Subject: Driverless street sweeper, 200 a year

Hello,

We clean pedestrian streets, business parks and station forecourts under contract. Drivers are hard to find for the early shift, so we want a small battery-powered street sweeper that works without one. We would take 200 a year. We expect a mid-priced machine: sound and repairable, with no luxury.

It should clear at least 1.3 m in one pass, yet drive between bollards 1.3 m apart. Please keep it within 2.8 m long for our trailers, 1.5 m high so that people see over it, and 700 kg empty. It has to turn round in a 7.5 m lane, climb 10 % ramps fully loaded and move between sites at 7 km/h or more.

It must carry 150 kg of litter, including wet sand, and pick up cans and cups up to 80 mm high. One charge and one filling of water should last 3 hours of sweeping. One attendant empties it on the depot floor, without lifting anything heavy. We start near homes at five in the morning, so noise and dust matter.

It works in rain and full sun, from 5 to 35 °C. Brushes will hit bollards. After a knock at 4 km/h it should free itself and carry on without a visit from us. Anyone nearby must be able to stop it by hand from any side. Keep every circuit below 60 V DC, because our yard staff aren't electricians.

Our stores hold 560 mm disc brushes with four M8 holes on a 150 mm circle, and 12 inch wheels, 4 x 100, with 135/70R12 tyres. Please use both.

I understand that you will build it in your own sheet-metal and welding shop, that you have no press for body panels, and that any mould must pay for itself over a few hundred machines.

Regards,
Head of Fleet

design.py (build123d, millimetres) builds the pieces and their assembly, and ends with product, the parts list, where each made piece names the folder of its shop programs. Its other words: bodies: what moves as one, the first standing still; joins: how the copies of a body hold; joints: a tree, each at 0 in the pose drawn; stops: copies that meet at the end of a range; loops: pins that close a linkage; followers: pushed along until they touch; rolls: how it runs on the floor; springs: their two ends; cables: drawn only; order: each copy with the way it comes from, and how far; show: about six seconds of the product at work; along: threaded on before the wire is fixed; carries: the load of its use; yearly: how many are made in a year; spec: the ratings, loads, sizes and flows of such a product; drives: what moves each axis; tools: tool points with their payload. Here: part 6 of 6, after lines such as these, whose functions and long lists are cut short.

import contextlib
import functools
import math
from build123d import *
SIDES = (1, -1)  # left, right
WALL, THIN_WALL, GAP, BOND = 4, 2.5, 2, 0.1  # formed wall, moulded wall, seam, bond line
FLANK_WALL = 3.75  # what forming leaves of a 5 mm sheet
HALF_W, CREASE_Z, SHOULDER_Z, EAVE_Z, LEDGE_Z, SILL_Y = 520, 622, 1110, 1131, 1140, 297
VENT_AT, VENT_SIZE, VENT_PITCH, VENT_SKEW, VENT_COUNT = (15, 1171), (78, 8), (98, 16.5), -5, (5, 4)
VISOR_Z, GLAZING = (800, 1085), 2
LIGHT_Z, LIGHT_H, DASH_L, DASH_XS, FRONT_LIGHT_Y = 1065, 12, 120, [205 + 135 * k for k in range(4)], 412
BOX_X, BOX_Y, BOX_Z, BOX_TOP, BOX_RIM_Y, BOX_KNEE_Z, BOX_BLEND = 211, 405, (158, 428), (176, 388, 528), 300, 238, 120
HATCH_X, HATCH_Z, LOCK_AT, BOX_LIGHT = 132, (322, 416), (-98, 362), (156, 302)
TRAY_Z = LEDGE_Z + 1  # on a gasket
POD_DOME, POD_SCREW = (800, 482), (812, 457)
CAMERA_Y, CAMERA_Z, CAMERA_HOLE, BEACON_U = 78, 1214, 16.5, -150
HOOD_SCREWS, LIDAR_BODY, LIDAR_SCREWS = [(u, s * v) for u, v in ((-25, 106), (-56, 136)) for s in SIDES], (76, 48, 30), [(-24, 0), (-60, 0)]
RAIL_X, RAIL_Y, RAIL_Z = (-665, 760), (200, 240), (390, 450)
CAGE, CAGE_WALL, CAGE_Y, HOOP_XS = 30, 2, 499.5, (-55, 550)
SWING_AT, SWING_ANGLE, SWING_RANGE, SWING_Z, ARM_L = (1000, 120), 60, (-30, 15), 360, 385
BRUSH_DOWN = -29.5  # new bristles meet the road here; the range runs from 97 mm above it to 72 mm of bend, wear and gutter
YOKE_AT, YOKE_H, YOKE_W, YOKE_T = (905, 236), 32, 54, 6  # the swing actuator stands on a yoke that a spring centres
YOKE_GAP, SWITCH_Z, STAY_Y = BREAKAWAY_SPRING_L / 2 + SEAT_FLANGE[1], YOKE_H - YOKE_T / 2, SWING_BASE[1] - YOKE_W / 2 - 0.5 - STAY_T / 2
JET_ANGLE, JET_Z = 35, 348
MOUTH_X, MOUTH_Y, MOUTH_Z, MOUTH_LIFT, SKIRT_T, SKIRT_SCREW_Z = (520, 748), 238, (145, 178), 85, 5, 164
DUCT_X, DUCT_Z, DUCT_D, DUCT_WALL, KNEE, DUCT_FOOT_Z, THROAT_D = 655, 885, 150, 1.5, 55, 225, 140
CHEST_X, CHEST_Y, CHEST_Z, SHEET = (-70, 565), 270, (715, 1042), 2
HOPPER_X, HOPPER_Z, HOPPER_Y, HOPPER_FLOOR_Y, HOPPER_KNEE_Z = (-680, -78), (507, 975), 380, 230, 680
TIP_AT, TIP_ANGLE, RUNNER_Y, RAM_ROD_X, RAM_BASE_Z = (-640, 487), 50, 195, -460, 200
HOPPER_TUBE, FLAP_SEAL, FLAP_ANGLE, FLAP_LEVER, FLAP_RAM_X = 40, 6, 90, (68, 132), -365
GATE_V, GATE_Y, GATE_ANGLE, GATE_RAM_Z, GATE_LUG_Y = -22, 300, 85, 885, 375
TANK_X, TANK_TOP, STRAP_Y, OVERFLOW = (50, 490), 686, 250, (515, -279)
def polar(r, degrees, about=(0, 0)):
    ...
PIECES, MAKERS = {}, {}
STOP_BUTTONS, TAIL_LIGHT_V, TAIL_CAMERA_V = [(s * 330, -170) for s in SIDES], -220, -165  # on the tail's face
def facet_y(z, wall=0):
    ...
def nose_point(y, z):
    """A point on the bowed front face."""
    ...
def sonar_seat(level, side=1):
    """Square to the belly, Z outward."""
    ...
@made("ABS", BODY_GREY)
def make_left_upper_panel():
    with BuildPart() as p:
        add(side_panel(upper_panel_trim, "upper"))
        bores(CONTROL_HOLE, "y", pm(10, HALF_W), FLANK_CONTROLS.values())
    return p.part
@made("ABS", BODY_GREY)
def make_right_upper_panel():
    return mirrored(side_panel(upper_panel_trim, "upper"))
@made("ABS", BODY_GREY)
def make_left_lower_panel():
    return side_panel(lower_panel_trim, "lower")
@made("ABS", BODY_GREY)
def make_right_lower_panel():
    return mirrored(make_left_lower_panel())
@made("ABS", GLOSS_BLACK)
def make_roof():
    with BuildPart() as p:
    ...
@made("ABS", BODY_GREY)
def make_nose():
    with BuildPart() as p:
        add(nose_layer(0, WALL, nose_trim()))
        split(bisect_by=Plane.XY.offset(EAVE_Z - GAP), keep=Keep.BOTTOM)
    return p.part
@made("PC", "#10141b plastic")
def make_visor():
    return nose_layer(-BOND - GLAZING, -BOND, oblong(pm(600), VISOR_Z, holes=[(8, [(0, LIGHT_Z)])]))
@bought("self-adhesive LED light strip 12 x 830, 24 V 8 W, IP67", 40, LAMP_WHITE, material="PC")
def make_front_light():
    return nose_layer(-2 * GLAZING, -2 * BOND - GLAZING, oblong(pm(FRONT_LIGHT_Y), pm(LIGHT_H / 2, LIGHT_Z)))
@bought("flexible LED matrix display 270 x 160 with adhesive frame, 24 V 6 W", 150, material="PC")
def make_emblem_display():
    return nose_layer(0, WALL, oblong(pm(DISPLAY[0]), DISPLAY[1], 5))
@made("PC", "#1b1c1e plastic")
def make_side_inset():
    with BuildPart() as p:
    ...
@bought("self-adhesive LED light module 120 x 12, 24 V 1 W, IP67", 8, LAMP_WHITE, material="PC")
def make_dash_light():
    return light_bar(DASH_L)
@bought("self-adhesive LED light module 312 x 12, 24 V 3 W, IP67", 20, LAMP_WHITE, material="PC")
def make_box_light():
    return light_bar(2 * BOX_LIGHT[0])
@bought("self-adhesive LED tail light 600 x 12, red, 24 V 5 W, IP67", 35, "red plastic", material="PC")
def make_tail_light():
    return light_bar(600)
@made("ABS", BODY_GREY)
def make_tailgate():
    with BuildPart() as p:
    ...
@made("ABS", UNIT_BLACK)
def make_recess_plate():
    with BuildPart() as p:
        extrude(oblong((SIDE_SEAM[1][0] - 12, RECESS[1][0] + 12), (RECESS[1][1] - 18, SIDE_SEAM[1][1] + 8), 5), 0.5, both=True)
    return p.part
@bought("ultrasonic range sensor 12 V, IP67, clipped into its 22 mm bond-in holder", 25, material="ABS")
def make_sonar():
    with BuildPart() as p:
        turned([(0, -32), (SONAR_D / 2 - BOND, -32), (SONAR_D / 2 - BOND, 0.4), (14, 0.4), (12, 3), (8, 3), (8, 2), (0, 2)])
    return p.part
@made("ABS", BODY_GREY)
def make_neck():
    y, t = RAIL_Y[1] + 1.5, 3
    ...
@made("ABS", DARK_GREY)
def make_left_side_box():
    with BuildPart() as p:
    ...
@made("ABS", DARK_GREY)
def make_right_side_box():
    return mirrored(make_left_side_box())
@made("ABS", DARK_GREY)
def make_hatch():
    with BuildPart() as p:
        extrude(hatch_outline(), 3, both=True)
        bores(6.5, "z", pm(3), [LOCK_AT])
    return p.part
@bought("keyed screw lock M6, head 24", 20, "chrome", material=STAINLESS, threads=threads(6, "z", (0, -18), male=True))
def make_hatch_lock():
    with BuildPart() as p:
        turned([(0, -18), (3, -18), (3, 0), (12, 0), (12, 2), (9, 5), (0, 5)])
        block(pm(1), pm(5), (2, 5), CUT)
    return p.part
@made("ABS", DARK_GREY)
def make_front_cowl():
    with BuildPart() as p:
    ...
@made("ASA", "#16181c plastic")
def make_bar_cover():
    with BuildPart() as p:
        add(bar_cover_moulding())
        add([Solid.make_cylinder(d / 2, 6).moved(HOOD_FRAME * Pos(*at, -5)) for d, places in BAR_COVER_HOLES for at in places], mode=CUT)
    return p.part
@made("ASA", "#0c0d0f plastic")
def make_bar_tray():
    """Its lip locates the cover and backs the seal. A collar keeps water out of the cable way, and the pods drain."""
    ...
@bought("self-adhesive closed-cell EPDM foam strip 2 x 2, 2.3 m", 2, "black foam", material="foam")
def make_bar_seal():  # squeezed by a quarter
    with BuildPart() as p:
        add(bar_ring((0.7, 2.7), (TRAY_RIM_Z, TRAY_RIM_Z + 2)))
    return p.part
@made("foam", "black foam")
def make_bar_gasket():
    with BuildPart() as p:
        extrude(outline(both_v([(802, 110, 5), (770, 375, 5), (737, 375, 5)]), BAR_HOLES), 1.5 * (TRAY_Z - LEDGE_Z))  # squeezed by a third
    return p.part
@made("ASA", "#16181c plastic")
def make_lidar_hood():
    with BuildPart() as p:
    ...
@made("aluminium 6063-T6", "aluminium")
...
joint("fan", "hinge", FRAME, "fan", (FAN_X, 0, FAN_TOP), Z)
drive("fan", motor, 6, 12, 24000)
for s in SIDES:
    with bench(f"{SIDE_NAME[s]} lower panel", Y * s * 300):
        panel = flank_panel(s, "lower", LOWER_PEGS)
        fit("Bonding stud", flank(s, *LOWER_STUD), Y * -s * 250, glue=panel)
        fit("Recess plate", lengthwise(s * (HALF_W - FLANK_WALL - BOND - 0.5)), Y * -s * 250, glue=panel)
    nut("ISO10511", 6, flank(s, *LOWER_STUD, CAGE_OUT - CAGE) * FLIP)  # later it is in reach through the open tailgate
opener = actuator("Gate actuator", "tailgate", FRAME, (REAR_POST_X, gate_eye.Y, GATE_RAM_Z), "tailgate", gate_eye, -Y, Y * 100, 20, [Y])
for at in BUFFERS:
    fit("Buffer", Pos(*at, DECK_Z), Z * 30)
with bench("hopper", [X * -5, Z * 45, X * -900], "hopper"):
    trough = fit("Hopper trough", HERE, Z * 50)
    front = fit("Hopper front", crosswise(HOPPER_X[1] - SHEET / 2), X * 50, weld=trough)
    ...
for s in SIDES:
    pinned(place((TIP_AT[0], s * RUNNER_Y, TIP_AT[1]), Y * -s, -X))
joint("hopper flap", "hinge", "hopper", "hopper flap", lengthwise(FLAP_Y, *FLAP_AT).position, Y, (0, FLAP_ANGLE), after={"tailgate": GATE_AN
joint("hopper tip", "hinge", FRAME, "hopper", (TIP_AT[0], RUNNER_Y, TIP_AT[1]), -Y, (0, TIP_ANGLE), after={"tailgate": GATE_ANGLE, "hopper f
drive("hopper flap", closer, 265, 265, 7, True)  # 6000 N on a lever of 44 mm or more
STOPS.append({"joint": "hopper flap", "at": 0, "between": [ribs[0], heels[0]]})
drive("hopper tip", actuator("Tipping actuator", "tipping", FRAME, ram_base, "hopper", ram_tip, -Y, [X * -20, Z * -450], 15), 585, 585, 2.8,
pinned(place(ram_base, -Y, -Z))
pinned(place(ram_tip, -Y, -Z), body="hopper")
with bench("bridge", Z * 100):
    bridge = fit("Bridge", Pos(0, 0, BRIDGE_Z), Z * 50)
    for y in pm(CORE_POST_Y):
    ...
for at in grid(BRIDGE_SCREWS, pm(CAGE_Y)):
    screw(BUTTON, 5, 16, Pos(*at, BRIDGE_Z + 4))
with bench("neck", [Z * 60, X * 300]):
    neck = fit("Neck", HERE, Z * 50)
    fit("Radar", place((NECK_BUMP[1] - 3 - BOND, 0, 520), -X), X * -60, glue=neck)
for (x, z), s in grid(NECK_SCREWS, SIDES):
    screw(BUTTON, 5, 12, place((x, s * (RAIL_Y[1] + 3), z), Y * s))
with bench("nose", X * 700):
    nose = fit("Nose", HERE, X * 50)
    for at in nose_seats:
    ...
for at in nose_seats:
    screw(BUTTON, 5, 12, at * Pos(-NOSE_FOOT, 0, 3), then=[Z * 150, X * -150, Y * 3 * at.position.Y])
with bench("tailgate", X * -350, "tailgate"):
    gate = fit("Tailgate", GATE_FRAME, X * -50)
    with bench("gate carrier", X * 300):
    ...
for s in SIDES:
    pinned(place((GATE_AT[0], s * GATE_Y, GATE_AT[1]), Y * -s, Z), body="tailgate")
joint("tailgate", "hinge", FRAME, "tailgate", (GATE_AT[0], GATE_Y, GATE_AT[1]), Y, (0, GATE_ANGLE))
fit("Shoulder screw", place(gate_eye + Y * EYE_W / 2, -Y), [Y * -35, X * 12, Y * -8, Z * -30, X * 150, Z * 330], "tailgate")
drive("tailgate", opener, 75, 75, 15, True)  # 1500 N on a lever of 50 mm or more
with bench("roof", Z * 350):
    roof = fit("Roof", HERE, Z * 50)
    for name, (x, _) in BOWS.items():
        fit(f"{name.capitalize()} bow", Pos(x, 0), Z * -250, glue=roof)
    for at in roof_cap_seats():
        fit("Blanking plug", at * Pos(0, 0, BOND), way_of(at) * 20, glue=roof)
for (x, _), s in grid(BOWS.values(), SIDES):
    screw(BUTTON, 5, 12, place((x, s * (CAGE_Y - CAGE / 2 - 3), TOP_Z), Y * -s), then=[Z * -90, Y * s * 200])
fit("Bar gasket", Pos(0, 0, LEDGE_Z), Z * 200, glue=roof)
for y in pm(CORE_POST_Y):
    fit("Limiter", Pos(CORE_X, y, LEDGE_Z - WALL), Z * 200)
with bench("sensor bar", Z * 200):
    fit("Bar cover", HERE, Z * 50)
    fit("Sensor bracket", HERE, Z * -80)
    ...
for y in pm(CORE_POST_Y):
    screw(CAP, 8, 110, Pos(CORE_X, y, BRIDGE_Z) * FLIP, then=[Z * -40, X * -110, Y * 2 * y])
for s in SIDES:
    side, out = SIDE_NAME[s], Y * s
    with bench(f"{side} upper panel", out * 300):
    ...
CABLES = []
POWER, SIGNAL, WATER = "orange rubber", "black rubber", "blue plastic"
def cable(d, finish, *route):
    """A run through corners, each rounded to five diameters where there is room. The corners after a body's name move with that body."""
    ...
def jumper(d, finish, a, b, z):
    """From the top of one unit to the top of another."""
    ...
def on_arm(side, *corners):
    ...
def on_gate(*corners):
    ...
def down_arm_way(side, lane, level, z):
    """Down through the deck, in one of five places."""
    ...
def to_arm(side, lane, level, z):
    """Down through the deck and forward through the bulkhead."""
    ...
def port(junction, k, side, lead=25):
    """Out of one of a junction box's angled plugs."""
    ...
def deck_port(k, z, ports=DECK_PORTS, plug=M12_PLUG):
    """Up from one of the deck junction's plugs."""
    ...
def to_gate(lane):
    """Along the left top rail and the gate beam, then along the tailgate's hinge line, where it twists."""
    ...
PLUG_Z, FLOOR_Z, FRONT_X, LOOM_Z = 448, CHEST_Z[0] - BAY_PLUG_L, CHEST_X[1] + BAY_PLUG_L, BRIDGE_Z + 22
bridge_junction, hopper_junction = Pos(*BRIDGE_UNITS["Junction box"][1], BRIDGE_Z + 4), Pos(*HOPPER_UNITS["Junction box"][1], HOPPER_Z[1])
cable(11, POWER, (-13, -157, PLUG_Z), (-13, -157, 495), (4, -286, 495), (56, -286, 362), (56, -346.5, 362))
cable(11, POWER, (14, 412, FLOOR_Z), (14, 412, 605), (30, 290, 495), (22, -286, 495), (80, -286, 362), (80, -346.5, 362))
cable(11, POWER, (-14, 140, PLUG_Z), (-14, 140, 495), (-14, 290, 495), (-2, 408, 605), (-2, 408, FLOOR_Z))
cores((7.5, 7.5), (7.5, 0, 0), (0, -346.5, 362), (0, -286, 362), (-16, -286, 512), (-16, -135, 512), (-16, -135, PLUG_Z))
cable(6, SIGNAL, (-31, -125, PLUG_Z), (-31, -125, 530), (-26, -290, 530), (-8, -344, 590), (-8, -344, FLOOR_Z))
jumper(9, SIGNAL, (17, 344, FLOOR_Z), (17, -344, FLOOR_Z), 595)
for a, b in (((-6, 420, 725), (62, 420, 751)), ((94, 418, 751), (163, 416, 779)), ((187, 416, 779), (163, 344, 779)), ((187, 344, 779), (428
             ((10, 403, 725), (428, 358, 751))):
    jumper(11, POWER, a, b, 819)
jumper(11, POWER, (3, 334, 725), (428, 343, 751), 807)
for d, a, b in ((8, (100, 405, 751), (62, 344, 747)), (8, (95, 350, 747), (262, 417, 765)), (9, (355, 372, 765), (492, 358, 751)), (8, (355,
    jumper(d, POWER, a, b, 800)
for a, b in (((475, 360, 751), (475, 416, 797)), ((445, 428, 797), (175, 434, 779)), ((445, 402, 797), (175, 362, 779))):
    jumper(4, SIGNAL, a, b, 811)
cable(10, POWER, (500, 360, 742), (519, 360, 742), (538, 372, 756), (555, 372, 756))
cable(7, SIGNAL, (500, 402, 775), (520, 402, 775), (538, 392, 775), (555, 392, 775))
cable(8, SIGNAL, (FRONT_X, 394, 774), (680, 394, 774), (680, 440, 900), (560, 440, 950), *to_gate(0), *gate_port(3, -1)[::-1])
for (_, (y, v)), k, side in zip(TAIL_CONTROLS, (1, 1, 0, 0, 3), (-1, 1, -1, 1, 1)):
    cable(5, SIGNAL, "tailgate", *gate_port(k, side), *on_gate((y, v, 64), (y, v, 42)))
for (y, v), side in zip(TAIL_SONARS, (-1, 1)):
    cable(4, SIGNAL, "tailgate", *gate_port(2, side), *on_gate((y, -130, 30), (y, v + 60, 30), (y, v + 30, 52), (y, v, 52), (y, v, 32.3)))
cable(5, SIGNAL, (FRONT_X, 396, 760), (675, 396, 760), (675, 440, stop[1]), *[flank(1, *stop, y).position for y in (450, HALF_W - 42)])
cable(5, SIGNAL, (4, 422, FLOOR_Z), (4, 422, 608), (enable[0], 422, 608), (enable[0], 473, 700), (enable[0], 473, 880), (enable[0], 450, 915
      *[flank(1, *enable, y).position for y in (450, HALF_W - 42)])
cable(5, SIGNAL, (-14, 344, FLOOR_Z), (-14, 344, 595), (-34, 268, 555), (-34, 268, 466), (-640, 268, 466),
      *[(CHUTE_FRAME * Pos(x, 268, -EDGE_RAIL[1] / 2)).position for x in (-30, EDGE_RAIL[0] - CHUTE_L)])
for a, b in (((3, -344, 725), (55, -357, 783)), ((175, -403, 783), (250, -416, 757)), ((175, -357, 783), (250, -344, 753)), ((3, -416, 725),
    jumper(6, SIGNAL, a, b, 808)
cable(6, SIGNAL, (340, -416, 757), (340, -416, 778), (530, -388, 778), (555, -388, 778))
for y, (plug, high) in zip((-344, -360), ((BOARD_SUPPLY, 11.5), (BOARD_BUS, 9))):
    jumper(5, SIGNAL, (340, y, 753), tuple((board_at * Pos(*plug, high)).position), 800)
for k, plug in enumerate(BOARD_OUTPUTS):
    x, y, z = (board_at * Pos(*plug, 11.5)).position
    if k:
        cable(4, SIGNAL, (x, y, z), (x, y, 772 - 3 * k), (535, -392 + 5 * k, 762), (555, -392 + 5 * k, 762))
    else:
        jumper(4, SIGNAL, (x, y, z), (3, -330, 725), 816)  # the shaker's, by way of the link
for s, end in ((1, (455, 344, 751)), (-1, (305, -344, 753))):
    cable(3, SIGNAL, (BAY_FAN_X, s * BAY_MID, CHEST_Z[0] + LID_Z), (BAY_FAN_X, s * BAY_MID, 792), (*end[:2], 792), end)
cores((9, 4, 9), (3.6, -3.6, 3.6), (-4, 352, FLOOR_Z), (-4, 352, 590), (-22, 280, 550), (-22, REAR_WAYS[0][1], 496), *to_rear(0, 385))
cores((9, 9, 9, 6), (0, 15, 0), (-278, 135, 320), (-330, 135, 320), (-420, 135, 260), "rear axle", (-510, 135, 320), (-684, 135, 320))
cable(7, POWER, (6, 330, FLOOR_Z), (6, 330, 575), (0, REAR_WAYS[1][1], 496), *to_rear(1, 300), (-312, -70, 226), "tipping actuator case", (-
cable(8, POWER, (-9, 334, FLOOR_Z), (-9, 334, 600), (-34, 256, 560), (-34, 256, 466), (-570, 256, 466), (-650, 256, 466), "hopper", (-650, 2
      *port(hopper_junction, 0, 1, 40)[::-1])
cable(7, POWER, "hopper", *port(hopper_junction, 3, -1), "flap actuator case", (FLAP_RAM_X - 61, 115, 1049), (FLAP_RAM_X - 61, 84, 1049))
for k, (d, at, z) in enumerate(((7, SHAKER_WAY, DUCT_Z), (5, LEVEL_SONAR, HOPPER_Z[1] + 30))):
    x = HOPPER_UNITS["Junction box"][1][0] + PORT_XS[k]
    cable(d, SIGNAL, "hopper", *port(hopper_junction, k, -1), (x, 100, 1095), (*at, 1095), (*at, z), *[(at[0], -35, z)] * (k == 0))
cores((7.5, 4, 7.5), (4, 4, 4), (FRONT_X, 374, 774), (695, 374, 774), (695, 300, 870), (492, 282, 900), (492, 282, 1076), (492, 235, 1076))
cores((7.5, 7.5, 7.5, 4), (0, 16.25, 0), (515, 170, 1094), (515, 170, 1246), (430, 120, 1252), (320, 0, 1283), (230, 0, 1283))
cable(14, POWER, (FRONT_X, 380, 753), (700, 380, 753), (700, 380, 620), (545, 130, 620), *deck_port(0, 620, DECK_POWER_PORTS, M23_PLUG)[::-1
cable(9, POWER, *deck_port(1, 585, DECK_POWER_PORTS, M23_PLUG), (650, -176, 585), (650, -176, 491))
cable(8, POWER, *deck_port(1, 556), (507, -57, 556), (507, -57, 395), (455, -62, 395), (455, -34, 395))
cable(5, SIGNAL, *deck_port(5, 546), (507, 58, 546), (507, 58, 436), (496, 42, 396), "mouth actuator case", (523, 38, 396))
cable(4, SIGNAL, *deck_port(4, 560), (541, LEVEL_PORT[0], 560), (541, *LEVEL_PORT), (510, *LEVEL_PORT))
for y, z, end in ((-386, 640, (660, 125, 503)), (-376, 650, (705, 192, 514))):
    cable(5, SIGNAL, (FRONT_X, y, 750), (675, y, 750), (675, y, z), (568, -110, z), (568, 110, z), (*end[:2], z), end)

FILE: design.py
for s in SIDES:
    side, left = SIDE_NAME[s], s > 0
    crossing = lambda z: [(748, -75, z), (748, 20, z)] * left
    # Front brake and lift actuator; swing actuator and knock switch, with a bight outside the links
    cable(5, SIGNAL, *deck_port(2 if left else 0, 570), (499, s * 67, 570), (499, s * 67, 374), (499, s * 255, 374), (525, s * 290, 300), f"{side} knuckle", (556, s * 355, 316), (556, s * 409, 316))
    lift, swing, knock = ([*deck_port(k + 3 * left, z), (680, -90, z), *crossing(z)] for k, z in zip((8, 7, 6), (556 - 8 * s, 563 - 8 * s, 570 - 8 * s)))
    cable(5, SIGNAL, *lift, *to_arm(s, -1, -1, lift[1][2])[:2], (826, s * 54, 400), f"{side} lift actuator case", (824, s * 54, 357.5))
    for start, lane, end in ((swing, 1, [(812, s * 225, 395), f"{side} swing actuator case", (832, s * 200, 338), (860, s * 199, 338)]),
                             (knock, 0, [(825, s * 168, 390), (YOKE_AT[0], s * 146, 330), (YOKE_AT[0], s * 146, YOKE_AT[1] + SWITCH_Z + 6)])):
        top, (x, y, _) = down_arm_way(s, lane, -1, start[1][2])
        through = [(u, v, SWING_WAY[1] - 3 + 6 * lane) for u, v in ((x, y), (x, s * SWING_WAY[0]), (792, s * SWING_WAY[0]))]
        cable(5, SIGNAL, *start, top, *through, f"{side} carriage", *end)
    # Brush motor and water tube: a bight inside the lift actuator, round the swing pin, and along the arm's channel
    start = [(700, -120, 476), (700, -96, 476), *crossing(524), *to_arm(s, -1, 1, 524)] if left else [(728, -120, 478), *to_arm(s, -1, 1, 478)]
    cable(7, SIGNAL, *start, (815, s * 14, 385), f"{side} lower link", (870, s * 14, 235), f"{side} carriage", (935, s * 14, 366), (975, s * 20, 366), f"{side} arm", *on_arm(s, (0, -46, 366), (60, -5, 366), (ARM_L - 28, 0, 366)))
    start = [(685, 129, 480), (741, 129, 480), *to_arm(s, 1, 1, 480)] if left else [(685, 121, 480), (710, 121, 480), (756, 80, 500), (756, -20, 500), *to_arm(s, 1, 1, 500)]
    cable(6, SIGNAL, *start, (815, s * 25, 385), f"{side} lower link", (870, s * 24, 230), f"{side} carriage", (935, s * 24, 354), (972, s * 28, 354), f"{side} arm",
          *on_arm(s, (0, -38, JET_Z), (60, -12, JET_Z), (JET_WAY, -12, JET_Z), (JET_WAY, -70, JET_Z), *[(*polar(r, -JET_ANGLE, (ARM_L, 0)), JET_Z) for r in (100, 122)]))
    # Sonars and the side box's light; the four dashes in a chain
    for level, x, lane in (("lower", -50, -8), ("upper", 400, 12)):
        cable(4, SIGNAL, *[(sonar_seat(level, s) * Pos(0, 0, -depth)).position for depth in (32, 55)], (x, s * 415, 625), ((x + lane) / 2, s * 428, 608), (lane, s * 428, 608), (lane, s * 428, FLOOR_Z))
    cable(3, SIGNAL, (0, s * BOX_Y, BOX_LIGHT[1]), (0, s * 286, BOX_LIGHT[1]), (-36, s * 286, BOX_LIGHT[1]), (-75, s * 286, 465), (-13, s * 412, 590), (-13, s * 412, FLOOR_Z))
    cable(3, SIGNAL, *port(bridge_junction, 1, s, 60), (DASH_XS[-1] + 2, s * 300, 1095), (DASH_XS[-1] + 2, s * 480, LIGHT_Z), (DASH_XS[-1] + 2, s * HALF_W, LIGHT_Z))
    for a, b in zip(DASH_XS, DASH_XS[1:]):
        cable(3, SIGNAL, *[(x, s * y, LIGHT_Z) for x, y in ((a + 2, HALF_W), (a + 2, CAGE_Y), (b - 2, CAGE_Y), (b - 2, HALF_W))])
# Radar; trunks to the sensor hub and the lights' junction; display and front light
cable(5, SIGNAL, (FRONT_X, -366, 760), (690, -366, 760), (690, -366, 640), (770, -150, 620), (790, 0, 520), (832, 0, 520))
cable(10, SIGNAL, (FRONT_X, -380, 778), (690, -380, 778), (690, -380, 900), (580, -170, 960), (580, -170, LOOM_Z + 3), (620, -170, LOOM_Z + 3))
cable(7, SIGNAL, (FRONT_X, -393, 768), (705, -393, 768), (705, -393, 900), (580, -100, 960), (580, -75, 1099), *port(bridge_junction, 0, -1, 33)[::-1])
cable(5, SIGNAL, *port(bridge_junction, 2, 1, 45), (795, 87, 1085), (795, 20, 945), nose_point(20, 945) - X * WALL)
cable(4, SIGNAL, *port(bridge_junction, 3, 1, 20), (750, 62, LIGHT_Z), (760, 0, LIGHT_Z), nose_point(0, LIGHT_Z) + X * GLAZING)
# Sensor bar: lidar, and on each side a camera, a dome camera, and the antenna or the beacon, which hangs on the lights' junction
leads = [((791, 0), [(791, 0, 1178), (778, 57, 1178), (778, 57, 1222), (778, LIDAR_BODY[1] / 2, 1222)])]
for s in SIDES:
    leads += [((787, s * 6), [(787, s * 6, 1183), (778, s * 67, 1183), (778, s * 67, CAMERA_Z), (790, s * CAMERA_Y, CAMERA_Z), (801, s * CAMERA_Y, CAMERA_Z)]),
              ((781, s * 4), [(781, s * 4, 1174), (750, s * 410, 1174), (POD_DOME[0], s * POD_DOME[1], 1176), (POD_DOME[0], s * POD_DOME[1], TRAY_Z + 14)]),
              ((785, s * 2), [(785, s * 2, 1187), (772, s * 62, 1187), (772, s * 62, 1226), (700, s * 62, 1236), (671, s * 2, 1240), (crown * Pos(0, s * 2, 8)).position])]
for k, (way, onward_corners) in enumerate(leads[:-1]):
    cable(3, SIGNAL, (690, -171 + 8 * k, LOOM_Z + 4), (way[0], -171 + 8 * k, LOOM_Z + 4), (*way, LOOM_Z + 4), *onward_corners)
cable(3, SIGNAL, *port(bridge_junction, 3, -1, 15), (760, -57, 1099), (*leads[-1][0], 1099), *leads[-1][1])
# To the tailgate: its actuator and the tail light from the lights' junction, and its camera from the sensor hub
cable(5, SIGNAL, *port(bridge_junction, 2, -1, 180), (560, -462, 1068), (-590, -462, 1060), (-590, -462, 825), "tailgate actuator case", (-676, -462, 825), (-676, -462, 869), (-676, -423, 869))
cable(4, SIGNAL, *port(bridge_junction, 0, 1, 40), (590, 300, 1095), *to_gate(6), *on_gate((70, -28, 40), (70, -150, 40), (0, TAIL_LIGHT_V, 40), (0, TAIL_LIGHT_V, 0)))
cable(3, SIGNAL, (630, -135, 1084), (630, -135, 1120), (580, 300, 1110), *to_gate(10), *on_gate((60, -32, 40), (60, -130, 30), (0, TAIL_CAMERA_V, 30), (0, TAIL_CAMERA_V, 14)))
# Water: overflow 25 x 32; inlet, tank and strainer 13 x 19; pump 10 x 15; valve 6 x 10
elbow_run = (OVERFLOW_PORT[0] - OVERFLOW[1]) / math.sin(math.radians(ELBOW_TURN))
cable(32, WATER, *[(OVERFLOW[0], *polar(run, -90 - ELBOW_TURN, OVERFLOW_PORT)) for run in (ELBOW_DROP, elbow_run)], (*OVERFLOW, RAIL_Z[1] - 5))
cable(19, WATER, (0, 346.5, 362), (0, 286, 362), (-56, 286, 460), (-56, 280, 660), (36.5, 280, 660))
cable(19, WATER, (502, *TANK_OUTLET), (540, *TANK_OUTLET))
jumper(15, WATER, (562, 125, 513), (643, 192, 515), 570)
cable(10, WATER, (625, 190, 485), (593, 190, 485), (593, 125, 480), (635, 125, 480))

def copies(piece):
    return [Compound.cast(MAKERS[piece]().wrapped.Moved(at.wrapped)) for at in PLACES[piece]]


if __name__ == "__main__":
    assembly = Compound(children=[
        *copies("Left upper panel"),  # Left upper panel
        *copies("Right upper panel"),  # Right upper panel
        *copies("Left lower panel"),  # Left lower panel
        *copies("Right lower panel"),  # Right lower panel
        *copies("Roof"),  # Roof
        *copies("Nose"),  # Nose
        *copies("Visor"),  # Visor
        *copies("Front light"),  # Front light
        *copies("Emblem display"),  # Emblem display
        *copies("Side inset"),  # Side inset
        *copies("Dash light"),  # Dash light
        *copies("Box light"),  # Box light
        *copies("Tail light"),  # Tail light
        *copies("Tailgate"),  # Tailgate
        *copies("Recess plate"),  # Recess plate
        *copies("Sonar"),  # Sonar
        *copies("Neck"),  # Neck
        *copies("Left side box"),  # Left side box
        *copies("Right side box"),  # Right side box
        *copies("Hatch"),  # Hatch
        *copies("Hatch lock"),  # Hatch lock
        *copies("Front cowl"),  # Front cowl
        *copies("Bar cover"),  # Bar cover
        *copies("Bar tray"),  # Bar tray
        *copies("Bar seal"),  # Bar seal
        *copies("Bar gasket"),  # Bar gasket
        *copies("Lidar hood"),  # Lidar hood
        *copies("Bar core"),  # Bar core
        *copies("Sensor bracket"),  # Sensor bracket
        *copies("Bar pillar"),  # Bar pillar
        *copies("Limiter"),  # Limiter
        *copies("Lidar"),  # Lidar
        *copies("Camera"),  # Camera
        *copies("Dome camera"),  # Dome camera
        *copies("Beacon"),  # Beacon
        *copies("Antenna"),  # Antenna
        *copies("Radar"),  # Radar
        *copies("Tyre"),  # Tyre
        *copies("Rim"),  # Rim
        *copies("Wheel nut"),  # Wheel nut
        *copies("Wheel face"),  # Wheel face
        *copies("Hub ring"),  # Hub ring
        *copies("Centre cap"),  # Centre cap
        *copies("Arm cover"),  # Arm cover
        *copies("Guard ring"),  # Guard ring
        *copies("Guard spacer"),  # Guard spacer
        *copies("Guard spider"),  # Guard spider
        *copies("Spray jet"),  # Spray jet
        *copies("Jet nozzle"),  # Jet nozzle
        *copies("Blanking plug"),  # Blanking plug
        *copies("Brush"),  # Brush
        *copies("Rail"),  # Rail
        *copies("Tail member"),  # Tail member
        *copies("Chute"),  # Chute
        *copies("Safety edge"),  # Safety edge
        *copies("Chute rib"),  # Chute rib
        *copies("Battery tray"),  # Battery tray
        *copies("Battery plate"),  # Battery plate
        *copies("Rear bulkhead"),  # Rear bulkhead
        *copies("Middle bulkhead"),  # Middle bulkhead
        *copies("Front bulkhead"),  # Front bulkhead
        *copies("Deck"),  # Deck
        *copies("Damper outrigger"),  # Damper outrigger
        *copies("Cage pad"),  # Cage pad
        *copies("Fork"),  # Fork
        *copies("Wishbone tower"),  # Wishbone tower
        *copies("Tower tie"),  # Tower tie
        *copies("Post lug"),  # Post lug
        *copies("Gate lug"),  # Gate lug
        *copies("Post"),  # Post
        *copies("Short post"),  # Short post
        *copies("Long post"),  # Long post
        *copies("Pillar"),  # Pillar
        *copies("Cheek"),  # Cheek
        *copies("Rear cheek"),  # Rear cheek
        *copies("Prow plate"),  # Prow plate
        *copies("Prow spine"),  # Prow spine
        *copies("Prow tube"),  # Prow tube
        *copies("Prow foot"),  # Prow foot
        *copies("Boss"),  # Boss
        *copies("Long boss"),  # Long boss
        *copies("Heel boss"),  # Heel boss
        *copies("King boss"),  # King boss
        *copies("Pin"),  # Pin
        *copies("Long pin"),  # Long pin
        *copies("King pin"),  # King pin
        *copies("Breakaway pin"),  # Breakaway pin
        *copies("Bush"),  # Bush
        *copies("King bush"),  # King bush
        *copies("Clip"),  # Clip
        *copies("Shoulder screw"),  # Shoulder screw
        *copies("Long shoulder screw"),  # Long shoulder screw
        *copies("Wishbone cheek"),  # Wishbone cheek
        *copies("Wishbone web"),  # Wishbone web
        *copies("Upright web"),  # Upright web
        *copies("Left knuckle"),  # Left knuckle
        *copies("Right knuckle"),  # Right knuckle
        *copies("Trailing arm"),  # Trailing arm
        *copies("Crush sleeve"),  # Crush sleeve
        *copies("Damper"),  # Damper
        *copies("Damper rod"),  # Damper rod
        *copies("Road spring"),  # Road spring
        *copies("Hub spindle"),  # Hub spindle
        *copies("Hub drum"),  # Hub drum
        *copies("Transaxle"),  # Transaxle
        *copies("Half shaft"),  # Half shaft
        *copies("Steering gear"),  # Steering gear
        *copies("Rack bar"),  # Rack bar
        *copies("Rod end"),  # Rod end
        *copies("Rod end ball"),  # Rod end ball
        *copies("Tie rod"),  # Tie rod
        *copies("Battery"),  # Battery
        *copies("Short actuator"),  # Short actuator
        *copies("Short actuator rod"),  # Short actuator rod
        *copies("Lift actuator"),  # Lift actuator
        *copies("Lift actuator rod"),  # Lift actuator rod
        *copies("Slot roller"),  # Slot roller
        *copies("Actuator"),  # Actuator
        *copies("Actuator rod"),  # Actuator rod
        *copies("Gate actuator"),  # Gate actuator
        *copies("Gate actuator rod"),  # Gate actuator rod
        *copies("Tipping actuator"),  # Tipping actuator
        *copies("Tipping actuator rod"),  # Tipping actuator rod
        *copies("Flap actuator"),  # Flap actuator
        *copies("Flap actuator rod"),  # Flap actuator rod
        *copies("Lift bracket"),  # Lift bracket
        *copies("Carriage"),  # Carriage
        *copies("Lift link"),  # Lift link
        *copies("Swing lug"),  # Swing lug
        *copies("Balance spring"),  # Balance spring
        *copies("Stay pad"),  # Stay pad
        *copies("Stay gusset"),  # Stay gusset
        *copies("Swing stay"),  # Swing stay
        *copies("Stay lug"),  # Stay lug
        *copies("Yoke"),  # Yoke
        *copies("Spring seat"),  # Spring seat
        *copies("Short spring seat"),  # Short spring seat
        *copies("Breakaway spring"),  # Breakaway spring
        *copies("Knock switch"),  # Knock switch
        *copies("Arm beam"),  # Arm beam
        *copies("Arm tongue"),  # Arm tongue
        *copies("Motor cradle"),  # Motor cradle
        *copies("Brush motor"),  # Brush motor
        *copies("Brush shaft"),  # Brush shaft
        *copies("Drive hub"),  # Drive hub
        *copies("Key"),  # Key
        *copies("End washer"),  # End washer
        *copies("Brush flange"),  # Brush flange
        *copies("Mouth pan"),  # Mouth pan
        *copies("Middle skid"),  # Middle skid
        *copies("Side skid"),  # Side skid
        *copies("Mouth ramp"),  # Mouth ramp
        *copies("Rod foot"),  # Rod foot
        *copies("Skirt limiter"),  # Skirt limiter
        *copies("Front flap"),  # Front flap
        *copies("Rear skirt"),  # Rear skirt
        *copies("Side skirt"),  # Side skirt
        *copies("Long clamp strip"),  # Long clamp strip
        *copies("Front clamp strip"),  # Front clamp strip
        *copies("Side clamp strip"),  # Side clamp strip
        *copies("Float lug"),  # Float lug
        *copies("Roller arm"),  # Roller arm
        *copies("Castor housing"),  # Castor housing
        *copies("Castor fork"),  # Castor fork
        *copies("Roller"),  # Roller
        *copies("Guide rod"),  # Guide rod
        *copies("Throat"),  # Throat
        *copies("Duct riser"),  # Duct riser
        *copies("Duct knee"),  # Duct knee
        *copies("Duct run"),  # Duct run
        *copies("Wiper ring"),  # Wiper ring
        *copies("Chest floor"),  # Chest floor
        *copies("Chest hood"),  # Chest hood
        *copies("Chest front"),  # Chest front
        *copies("Chest back"),  # Chest back
        *copies("Hopper seal"),  # Hopper seal
        *copies("Scroll"),  # Scroll
        *copies("Outlet wall"),  # Outlet wall
        *copies("Fan guard"),  # Fan guard
        *copies("Fan plate"),  # Fan plate
        *copies("Exhaust floor"),  # Exhaust floor
        *copies("Exhaust hood"),  # Exhaust hood
        *copies("Exhaust lining"),  # Exhaust lining
        *copies("Exhaust seal"),  # Exhaust seal
        *copies("Impeller disc"),  # Impeller disc
        *copies("Impeller shroud"),  # Impeller shroud
        *copies("Impeller vane"),  # Impeller vane
        *copies("Fan motor"),  # Fan motor
        *copies("Fan shaft"),  # Fan shaft
        *copies("Hopper trough"),  # Hopper trough
        *copies("Hopper top"),  # Hopper top
        *copies("Hopper front"),  # Hopper front
        *copies("Filter screen"),  # Filter screen
        *copies("Filter wall"),  # Filter wall
        *copies("Filter rod"),  # Filter rod
        *copies("Filter"),  # Filter
        *copies("Baffle"),  # Baffle
        *copies("Hopper runner"),  # Hopper runner
        *copies("Hopper beam"),  # Hopper beam
        *copies("Hopper lintel"),  # Hopper lintel
        *copies("Flap anchor"),  # Flap anchor
        *copies("Buffer"),  # Buffer
        *copies("Hopper flap"),  # Hopper flap
        *copies("Flap seal"),  # Flap seal
        *copies("Flap rib"),  # Flap rib
        *copies("Flap bar"),  # Flap bar
        *copies("Flap crank"),  # Flap crank
        *copies("Cage foot"),  # Cage foot
        *copies("Cage leg"),  # Cage leg
        *copies("Cage beam"),  # Cage beam
        *copies("Cage post"),  # Cage post
        *copies("Rear post"),  # Rear post
        *copies("Waist rail"),  # Waist rail
        *copies("Rear waist rail"),  # Rear waist rail
        *copies("Top rail"),  # Top rail
        *copies("Gate beam"),  # Gate beam
        *copies("Gate post"),  # Gate post
        *copies("Gate arm"),  # Gate arm
        *copies("Gate stub"),  # Gate stub
        *copies("Stub cap"),  # Stub cap
        *copies("Gate carrier"),  # Gate carrier
        *copies("Front bow"),  # Front bow
        *copies("Rear bow"),  # Rear bow
        *copies("Nose bracket"),  # Nose bracket
        *copies("Nose arm"),  # Nose arm
        *copies("Bridge"),  # Bridge
        *copies("Bonding stud"),  # Bonding stud
        *copies("Short bonding stud"),  # Short bonding stud
        *copies("Bonding peg"),  # Bonding peg
        *copies("Peg grommet"),  # Peg grommet
        *copies("Panel rivet"),  # Panel rivet
        *copies("Bonding washer"),  # Bonding washer
        *copies("Gate washer"),  # Gate washer
        *copies("Magnet"),  # Magnet
        *copies("Box bracket"),  # Box bracket
        *copies("Clinch stud"),  # Clinch stud
        *copies("Charging socket"),  # Charging socket
        *copies("Isolator"),  # Isolator
        *copies("Water inlet"),  # Water inlet
        *copies("Stop button"),  # Stop button
        *copies("Key switch"),  # Key switch
        *copies("Reset button"),  # Reset button
        *copies("Enabling button"),  # Enabling button
        *copies("Sounder"),  # Sounder
        *copies("Water tank"),  # Water tank
        *copies("Tank fitting"),  # Tank fitting
        *copies("Overflow fitting"),  # Overflow fitting
        *copies("Level switch"),  # Level switch
        *copies("Tank strap"),  # Tank strap
        *copies("Power bay"),  # Power bay
        *copies("Control bay"),  # Control bay
        *copies("Bay back"),  # Bay back
        *copies("Bay front"),  # Bay front
        *copies("Bay lid"),  # Bay lid
        *copies("Bay fan"),  # Bay fan
        *copies("Bay louvre"),  # Bay louvre
        *copies("Bay gasket"),  # Bay gasket
        *copies("Bay connector"),  # Bay connector
        *copies("Service cap"),  # Service cap
        *copies("Water pump"),  # Water pump
        *copies("Water valve"),  # Water valve
        *copies("Strainer"),  # Strainer
        *copies("Brush driver"),  # Brush driver
        *copies("Main fuse"),  # Main fuse
        *copies("Branch fuse"),  # Branch fuse
        *copies("Contactor"),  # Contactor
        *copies("Converter"),  # Converter
        *copies("Safety relay"),  # Safety relay
        *copies("Fuse block"),  # Fuse block
        *copies("Computer"),  # Computer
        *copies("Vehicle controller"),  # Vehicle controller
        *copies("Router"),  # Router
        *copies("Traction driver"),  # Traction driver
        *copies("Fan driver"),  # Fan driver
        *copies("Junction box"),  # Junction box
        *copies("Deck junction"),  # Deck junction
        *copies("Sensor hub"),  # Sensor hub
        *copies("Cable grommet"),  # Cable grommet
        *copies("Long grommet"),  # Long grommet
        *copies("Small grommet"),  # Small grommet
        *copies("Cable gland"),  # Cable gland
        *copies("Filter shaker"),  # Filter shaker
        *copies("Cleaning board"),  # Cleaning board
        *copies("Board spacer"),  # Board spacer
        *copies("Rivet nut M4"),  # Rivet nut M4
        *copies("Rivet nut M6"),  # Rivet nut M6
        *copies("Rivet nut M8"),  # Rivet nut M8
        *copies("Rivet nut M5"),  # Rivet nut M5
        *copies("Lock nut M4"),  # Lock nut M4
        *copies("Cap screw M8x20"),  # Cap screw M8x20
        *copies("Cap screw M12x20"),  # Cap screw M12x20
        *copies("Washer M16"),  # Washer M16
        *copies("Thin nut M10"),  # Thin nut M10
        *copies("Cap screw M10x35"),  # Cap screw M10x35
        *copies("Cap screw M10x45"),  # Cap screw M10x45
        *copies("Lock nut M10"),  # Lock nut M10
        *copies("Cap screw M10x65"),  # Cap screw M10x65
        *copies("Cap screw M4x10"),  # Cap screw M4x10
        *copies("Cap screw M10x16"),  # Cap screw M10x16
        *copies("Cap screw M8x16"),  # Cap screw M8x16
        *copies("Button screw M5x12"),  # Button screw M5x12
        *copies("Ring nut M12"),  # Ring nut M12
        *copies("Button screw M8x16"),  # Button screw M8x16
        *copies("Button screw M5x16"),  # Button screw M5x16
        *copies("Washer M6"),  # Washer M6
        *copies("Button screw M6x40"),  # Button screw M6x40
        *copies("Cap screw M8x12"),  # Cap screw M8x12
        *copies("Lock nut M6"),  # Lock nut M6
        *copies("Cap screw M6x12"),  # Cap screw M6x12
        *copies("Washer M8"),  # Washer M8
        *copies("Lock nut M8"),  # Lock nut M8
        *copies("Cap screw M6x16"),  # Cap screw M6x16
        *copies("Cap screw M4x12"),  # Cap screw M4x12
        *copies("Ring nut M44"),  # Ring nut M44
        *copies("Cap screw M4x45"),  # Cap screw M4x45
        *copies("Button screw M8x12"),  # Button screw M8x12
        *copies("Cap screw M3x6"),  # Cap screw M3x6
        *copies("Ring nut M20"),  # Ring nut M20
        *copies("Cap screw M4x8"),  # Cap screw M4x8
        *copies("Ring nut M22"),  # Ring nut M22
        *copies("Ring nut M16"),  # Ring nut M16
        *copies("Tapping screw 5.5x25"),  # Tapping screw 5.5x25
        *copies("Tapping screw 6.3x45"),  # Tapping screw 6.3x45
        *copies("Cap screw M8x110"),  # Cap screw M8x110
        *copies("Cap screw M8x25"),  # Cap screw M8x25
    ])

both = lambda name, value: {f"{side} {name}": value for side in SIDE_NAME.values()}
product = {
    "name": "Autonomous street sweeper robot",
    "yearly": 200,
    "pieces": PIECES,
    "bodies": BODIES,
    # Welds are MIG on steel and TIG on stainless, with 309L wire where the two meet. Bosses and forks of one hinge are welded on a bar, and the impeller is balanced.
    # Machine screws and studs without a lock nut have a nylon locking patch, and the nuts of the bonding studs take 2 N m: no join says so
    "joins": JOINS,
    "joints": JOINTS,  # driven ranges are the controller's, inside the actuators' strokes; gate, flap and hopper move only while an attendant holds the enabling button
    "stops": STOPS,
    "loops": LOOPS,
    "followers": FOLLOWERS,
    "springs": SPRINGS,  # the road springs are drawn at 2640 N, about the laden front load; the empty robot stands 10 to 20 mm higher
    "drives": DRIVES,  # an actuator's "brake" is its self-locking screw
    "rolls": {"along": [1, 0, 0], "wheels": TYRES},
    "tools": [{"on": "Hopper trough-1", "at": [sum(HOPPER_X) / 2, 0, HOPPER_Z[0] + SHEET], "payload_kg": 150}],
    "carries": [{"on": ["Hopper trough-1"], "newtons": 1470}],  # the tank's 62 L of water, which the deck carries, is left out
    # Rails. All are under 60 V, so nothing is earthed. Heavy feeds are pairs of cores, every other cable carries its own return, and every lead ends in a keyed plug.
    #   51.2 V, 200 A, 50 mm2: battery, isolator, main fuse, two contactors in series, fuse block. It feeds every motor driver.
    #   24 V, 25 A (2 x 4 mm2, 9 mm) and 12 V, 15 A (2 x 2.5 mm2, 8 mm): converter to fuse block, whose relay passes the actuators' 24 V while the contactors are in.
    #   The converter takes 17 A (2 x 2.5 mm2, 8 mm) through its own 25 A fuse, beside the main fuse; the key switch enables it.
    # Traction motor, resolver, spring brake: traction driver (150 A peak), two 25 mm2 cores and CAN from the power bay, three and a 6 mm lead to the motor.
    # Tipping actuator (48 V, 5 A): its own CAN driver, 7 mm cable from the fuse block.
    # Flap actuator (48 V, 5 A, own CAN driver), shaker and level sonar: the hopper's junction, 8 mm trunk from the power bay.
    # Fan motor and Hall sensors: fan driver (70 A), two 16 mm2 cores and CAN from the power bay, three and a 4 mm lead to the motor.
    # Steering motor and encoder: the rack's own driver, 8 mm cable from the deck junction (14 mm trunk on an M23 port: 51.2 V 28 A, 24 V, CAN, brake and switch lines).
    # Brush motors and Hall sensors: brush driver (2 x 10 A, 9 mm from the other M23 port), 7 mm cable along each arm.
    # Lift, swing and mouth actuators with potentiometers: their own CAN drivers, 5 mm cables from the deck junction; the tailgate's from the bridge's junction.
    # Front brakes: the vehicle controller's brake outputs, through link and trunk, 5 mm cable to each hub.
    # Pump, valve, shaker, white lights, tail light, beacon: the cleaning board's six 24 V outputs; the lights by the 7 mm trunk and the bridge's junction.
    # Bay fans (24 V, 4 W each) with their speed signals: fuse block and vehicle controller, 3 mm leads.
    # Lidar, five cameras, antenna: sensor hub, 3 mm leads, 10 mm trunk to router and computer. Radar (5 mm), flank and rear sonars (4 mm), sounder (5 mm): vehicle controller.
    # Tank level switch: vehicle controller, 4 mm lead to the deck junction. It stops the pump, and the robot goes to refill.
    # Knock switches: vehicle controller, 5 mm cables to the deck junction. It brakes and backs off, and sweeps on by itself once the yoke is centred again.
    #   Within 2 m of anything that it sees it keeps to 2.5 km/h, and so stops within the 140 mm that a head gives; in reverse, or with an arm swung past the drawn pose, to 1 km/h and 45 mm.
    # Three stop buttons and the safety edge: both channels of the safety relay, whose first output pair drops both contactors and sets the spring brake until it is reset.
    # Enabling button (5 mm cable): both channels of the safety relay, whose second output pair passes the feeds of the tailgate, flap and tipping actuators.
    # The tailgate's stop and reset buttons, key switch, sounder and sonars reach the power bay by an 8 mm cable, the stop circuit in screened pairs of its own.
    "cables": CABLES,  # tied to the frame every 150 mm and beside each plug; hoses go on over their barbs; ties, hose clips and the units' own plugs and barbs aren't drawn
    "order": ORDER,
    "show": [{"move": {**both("arm lift", BRUSH_DOWN), **both("breakaway", 0), "mouth lift": -MOUTH_LIFT}, "seconds": 1},
             {"move": {"roll": 900, **both("brush", 1080), **both("arm swing", SWING_RANGE[0]), **both("breakaway", 0), "fan": 3600}, "seconds": 2, "steady": True},
             {"move": {**both("brush", 1620), **both("arm swing", 0), **both("breakaway", 0), "steering": 45, "fan": 5400}, "seconds": 1, "steady": True},
             {"move": {**both("arm lift", 0), "mouth lift": 0, "steering": 0, "tailgate": GATE_ANGLE}, "seconds": 1},
             {"move": {"hopper flap": FLAP_ANGLE, "hopper tip": 0}, "seconds": 1},
             {"move": {"hopper flap": FLAP_ANGLE, "hopper tip": TIP_ANGLE}, "seconds": 1.5}],
    "spec": {"grams": 600000, "volts": 51.2, "run_hours": 3,
             "flows": [{"of": "air", "in": [DUCT_X, 0, MOUTH_Z[1] + 10], "out": [VENT_AT[0] + 2 * VENT_PITCH[0], -facet_y(VENT_AT[1], FLANK_WALL / 2), VENT_AT[1]]}]},
}
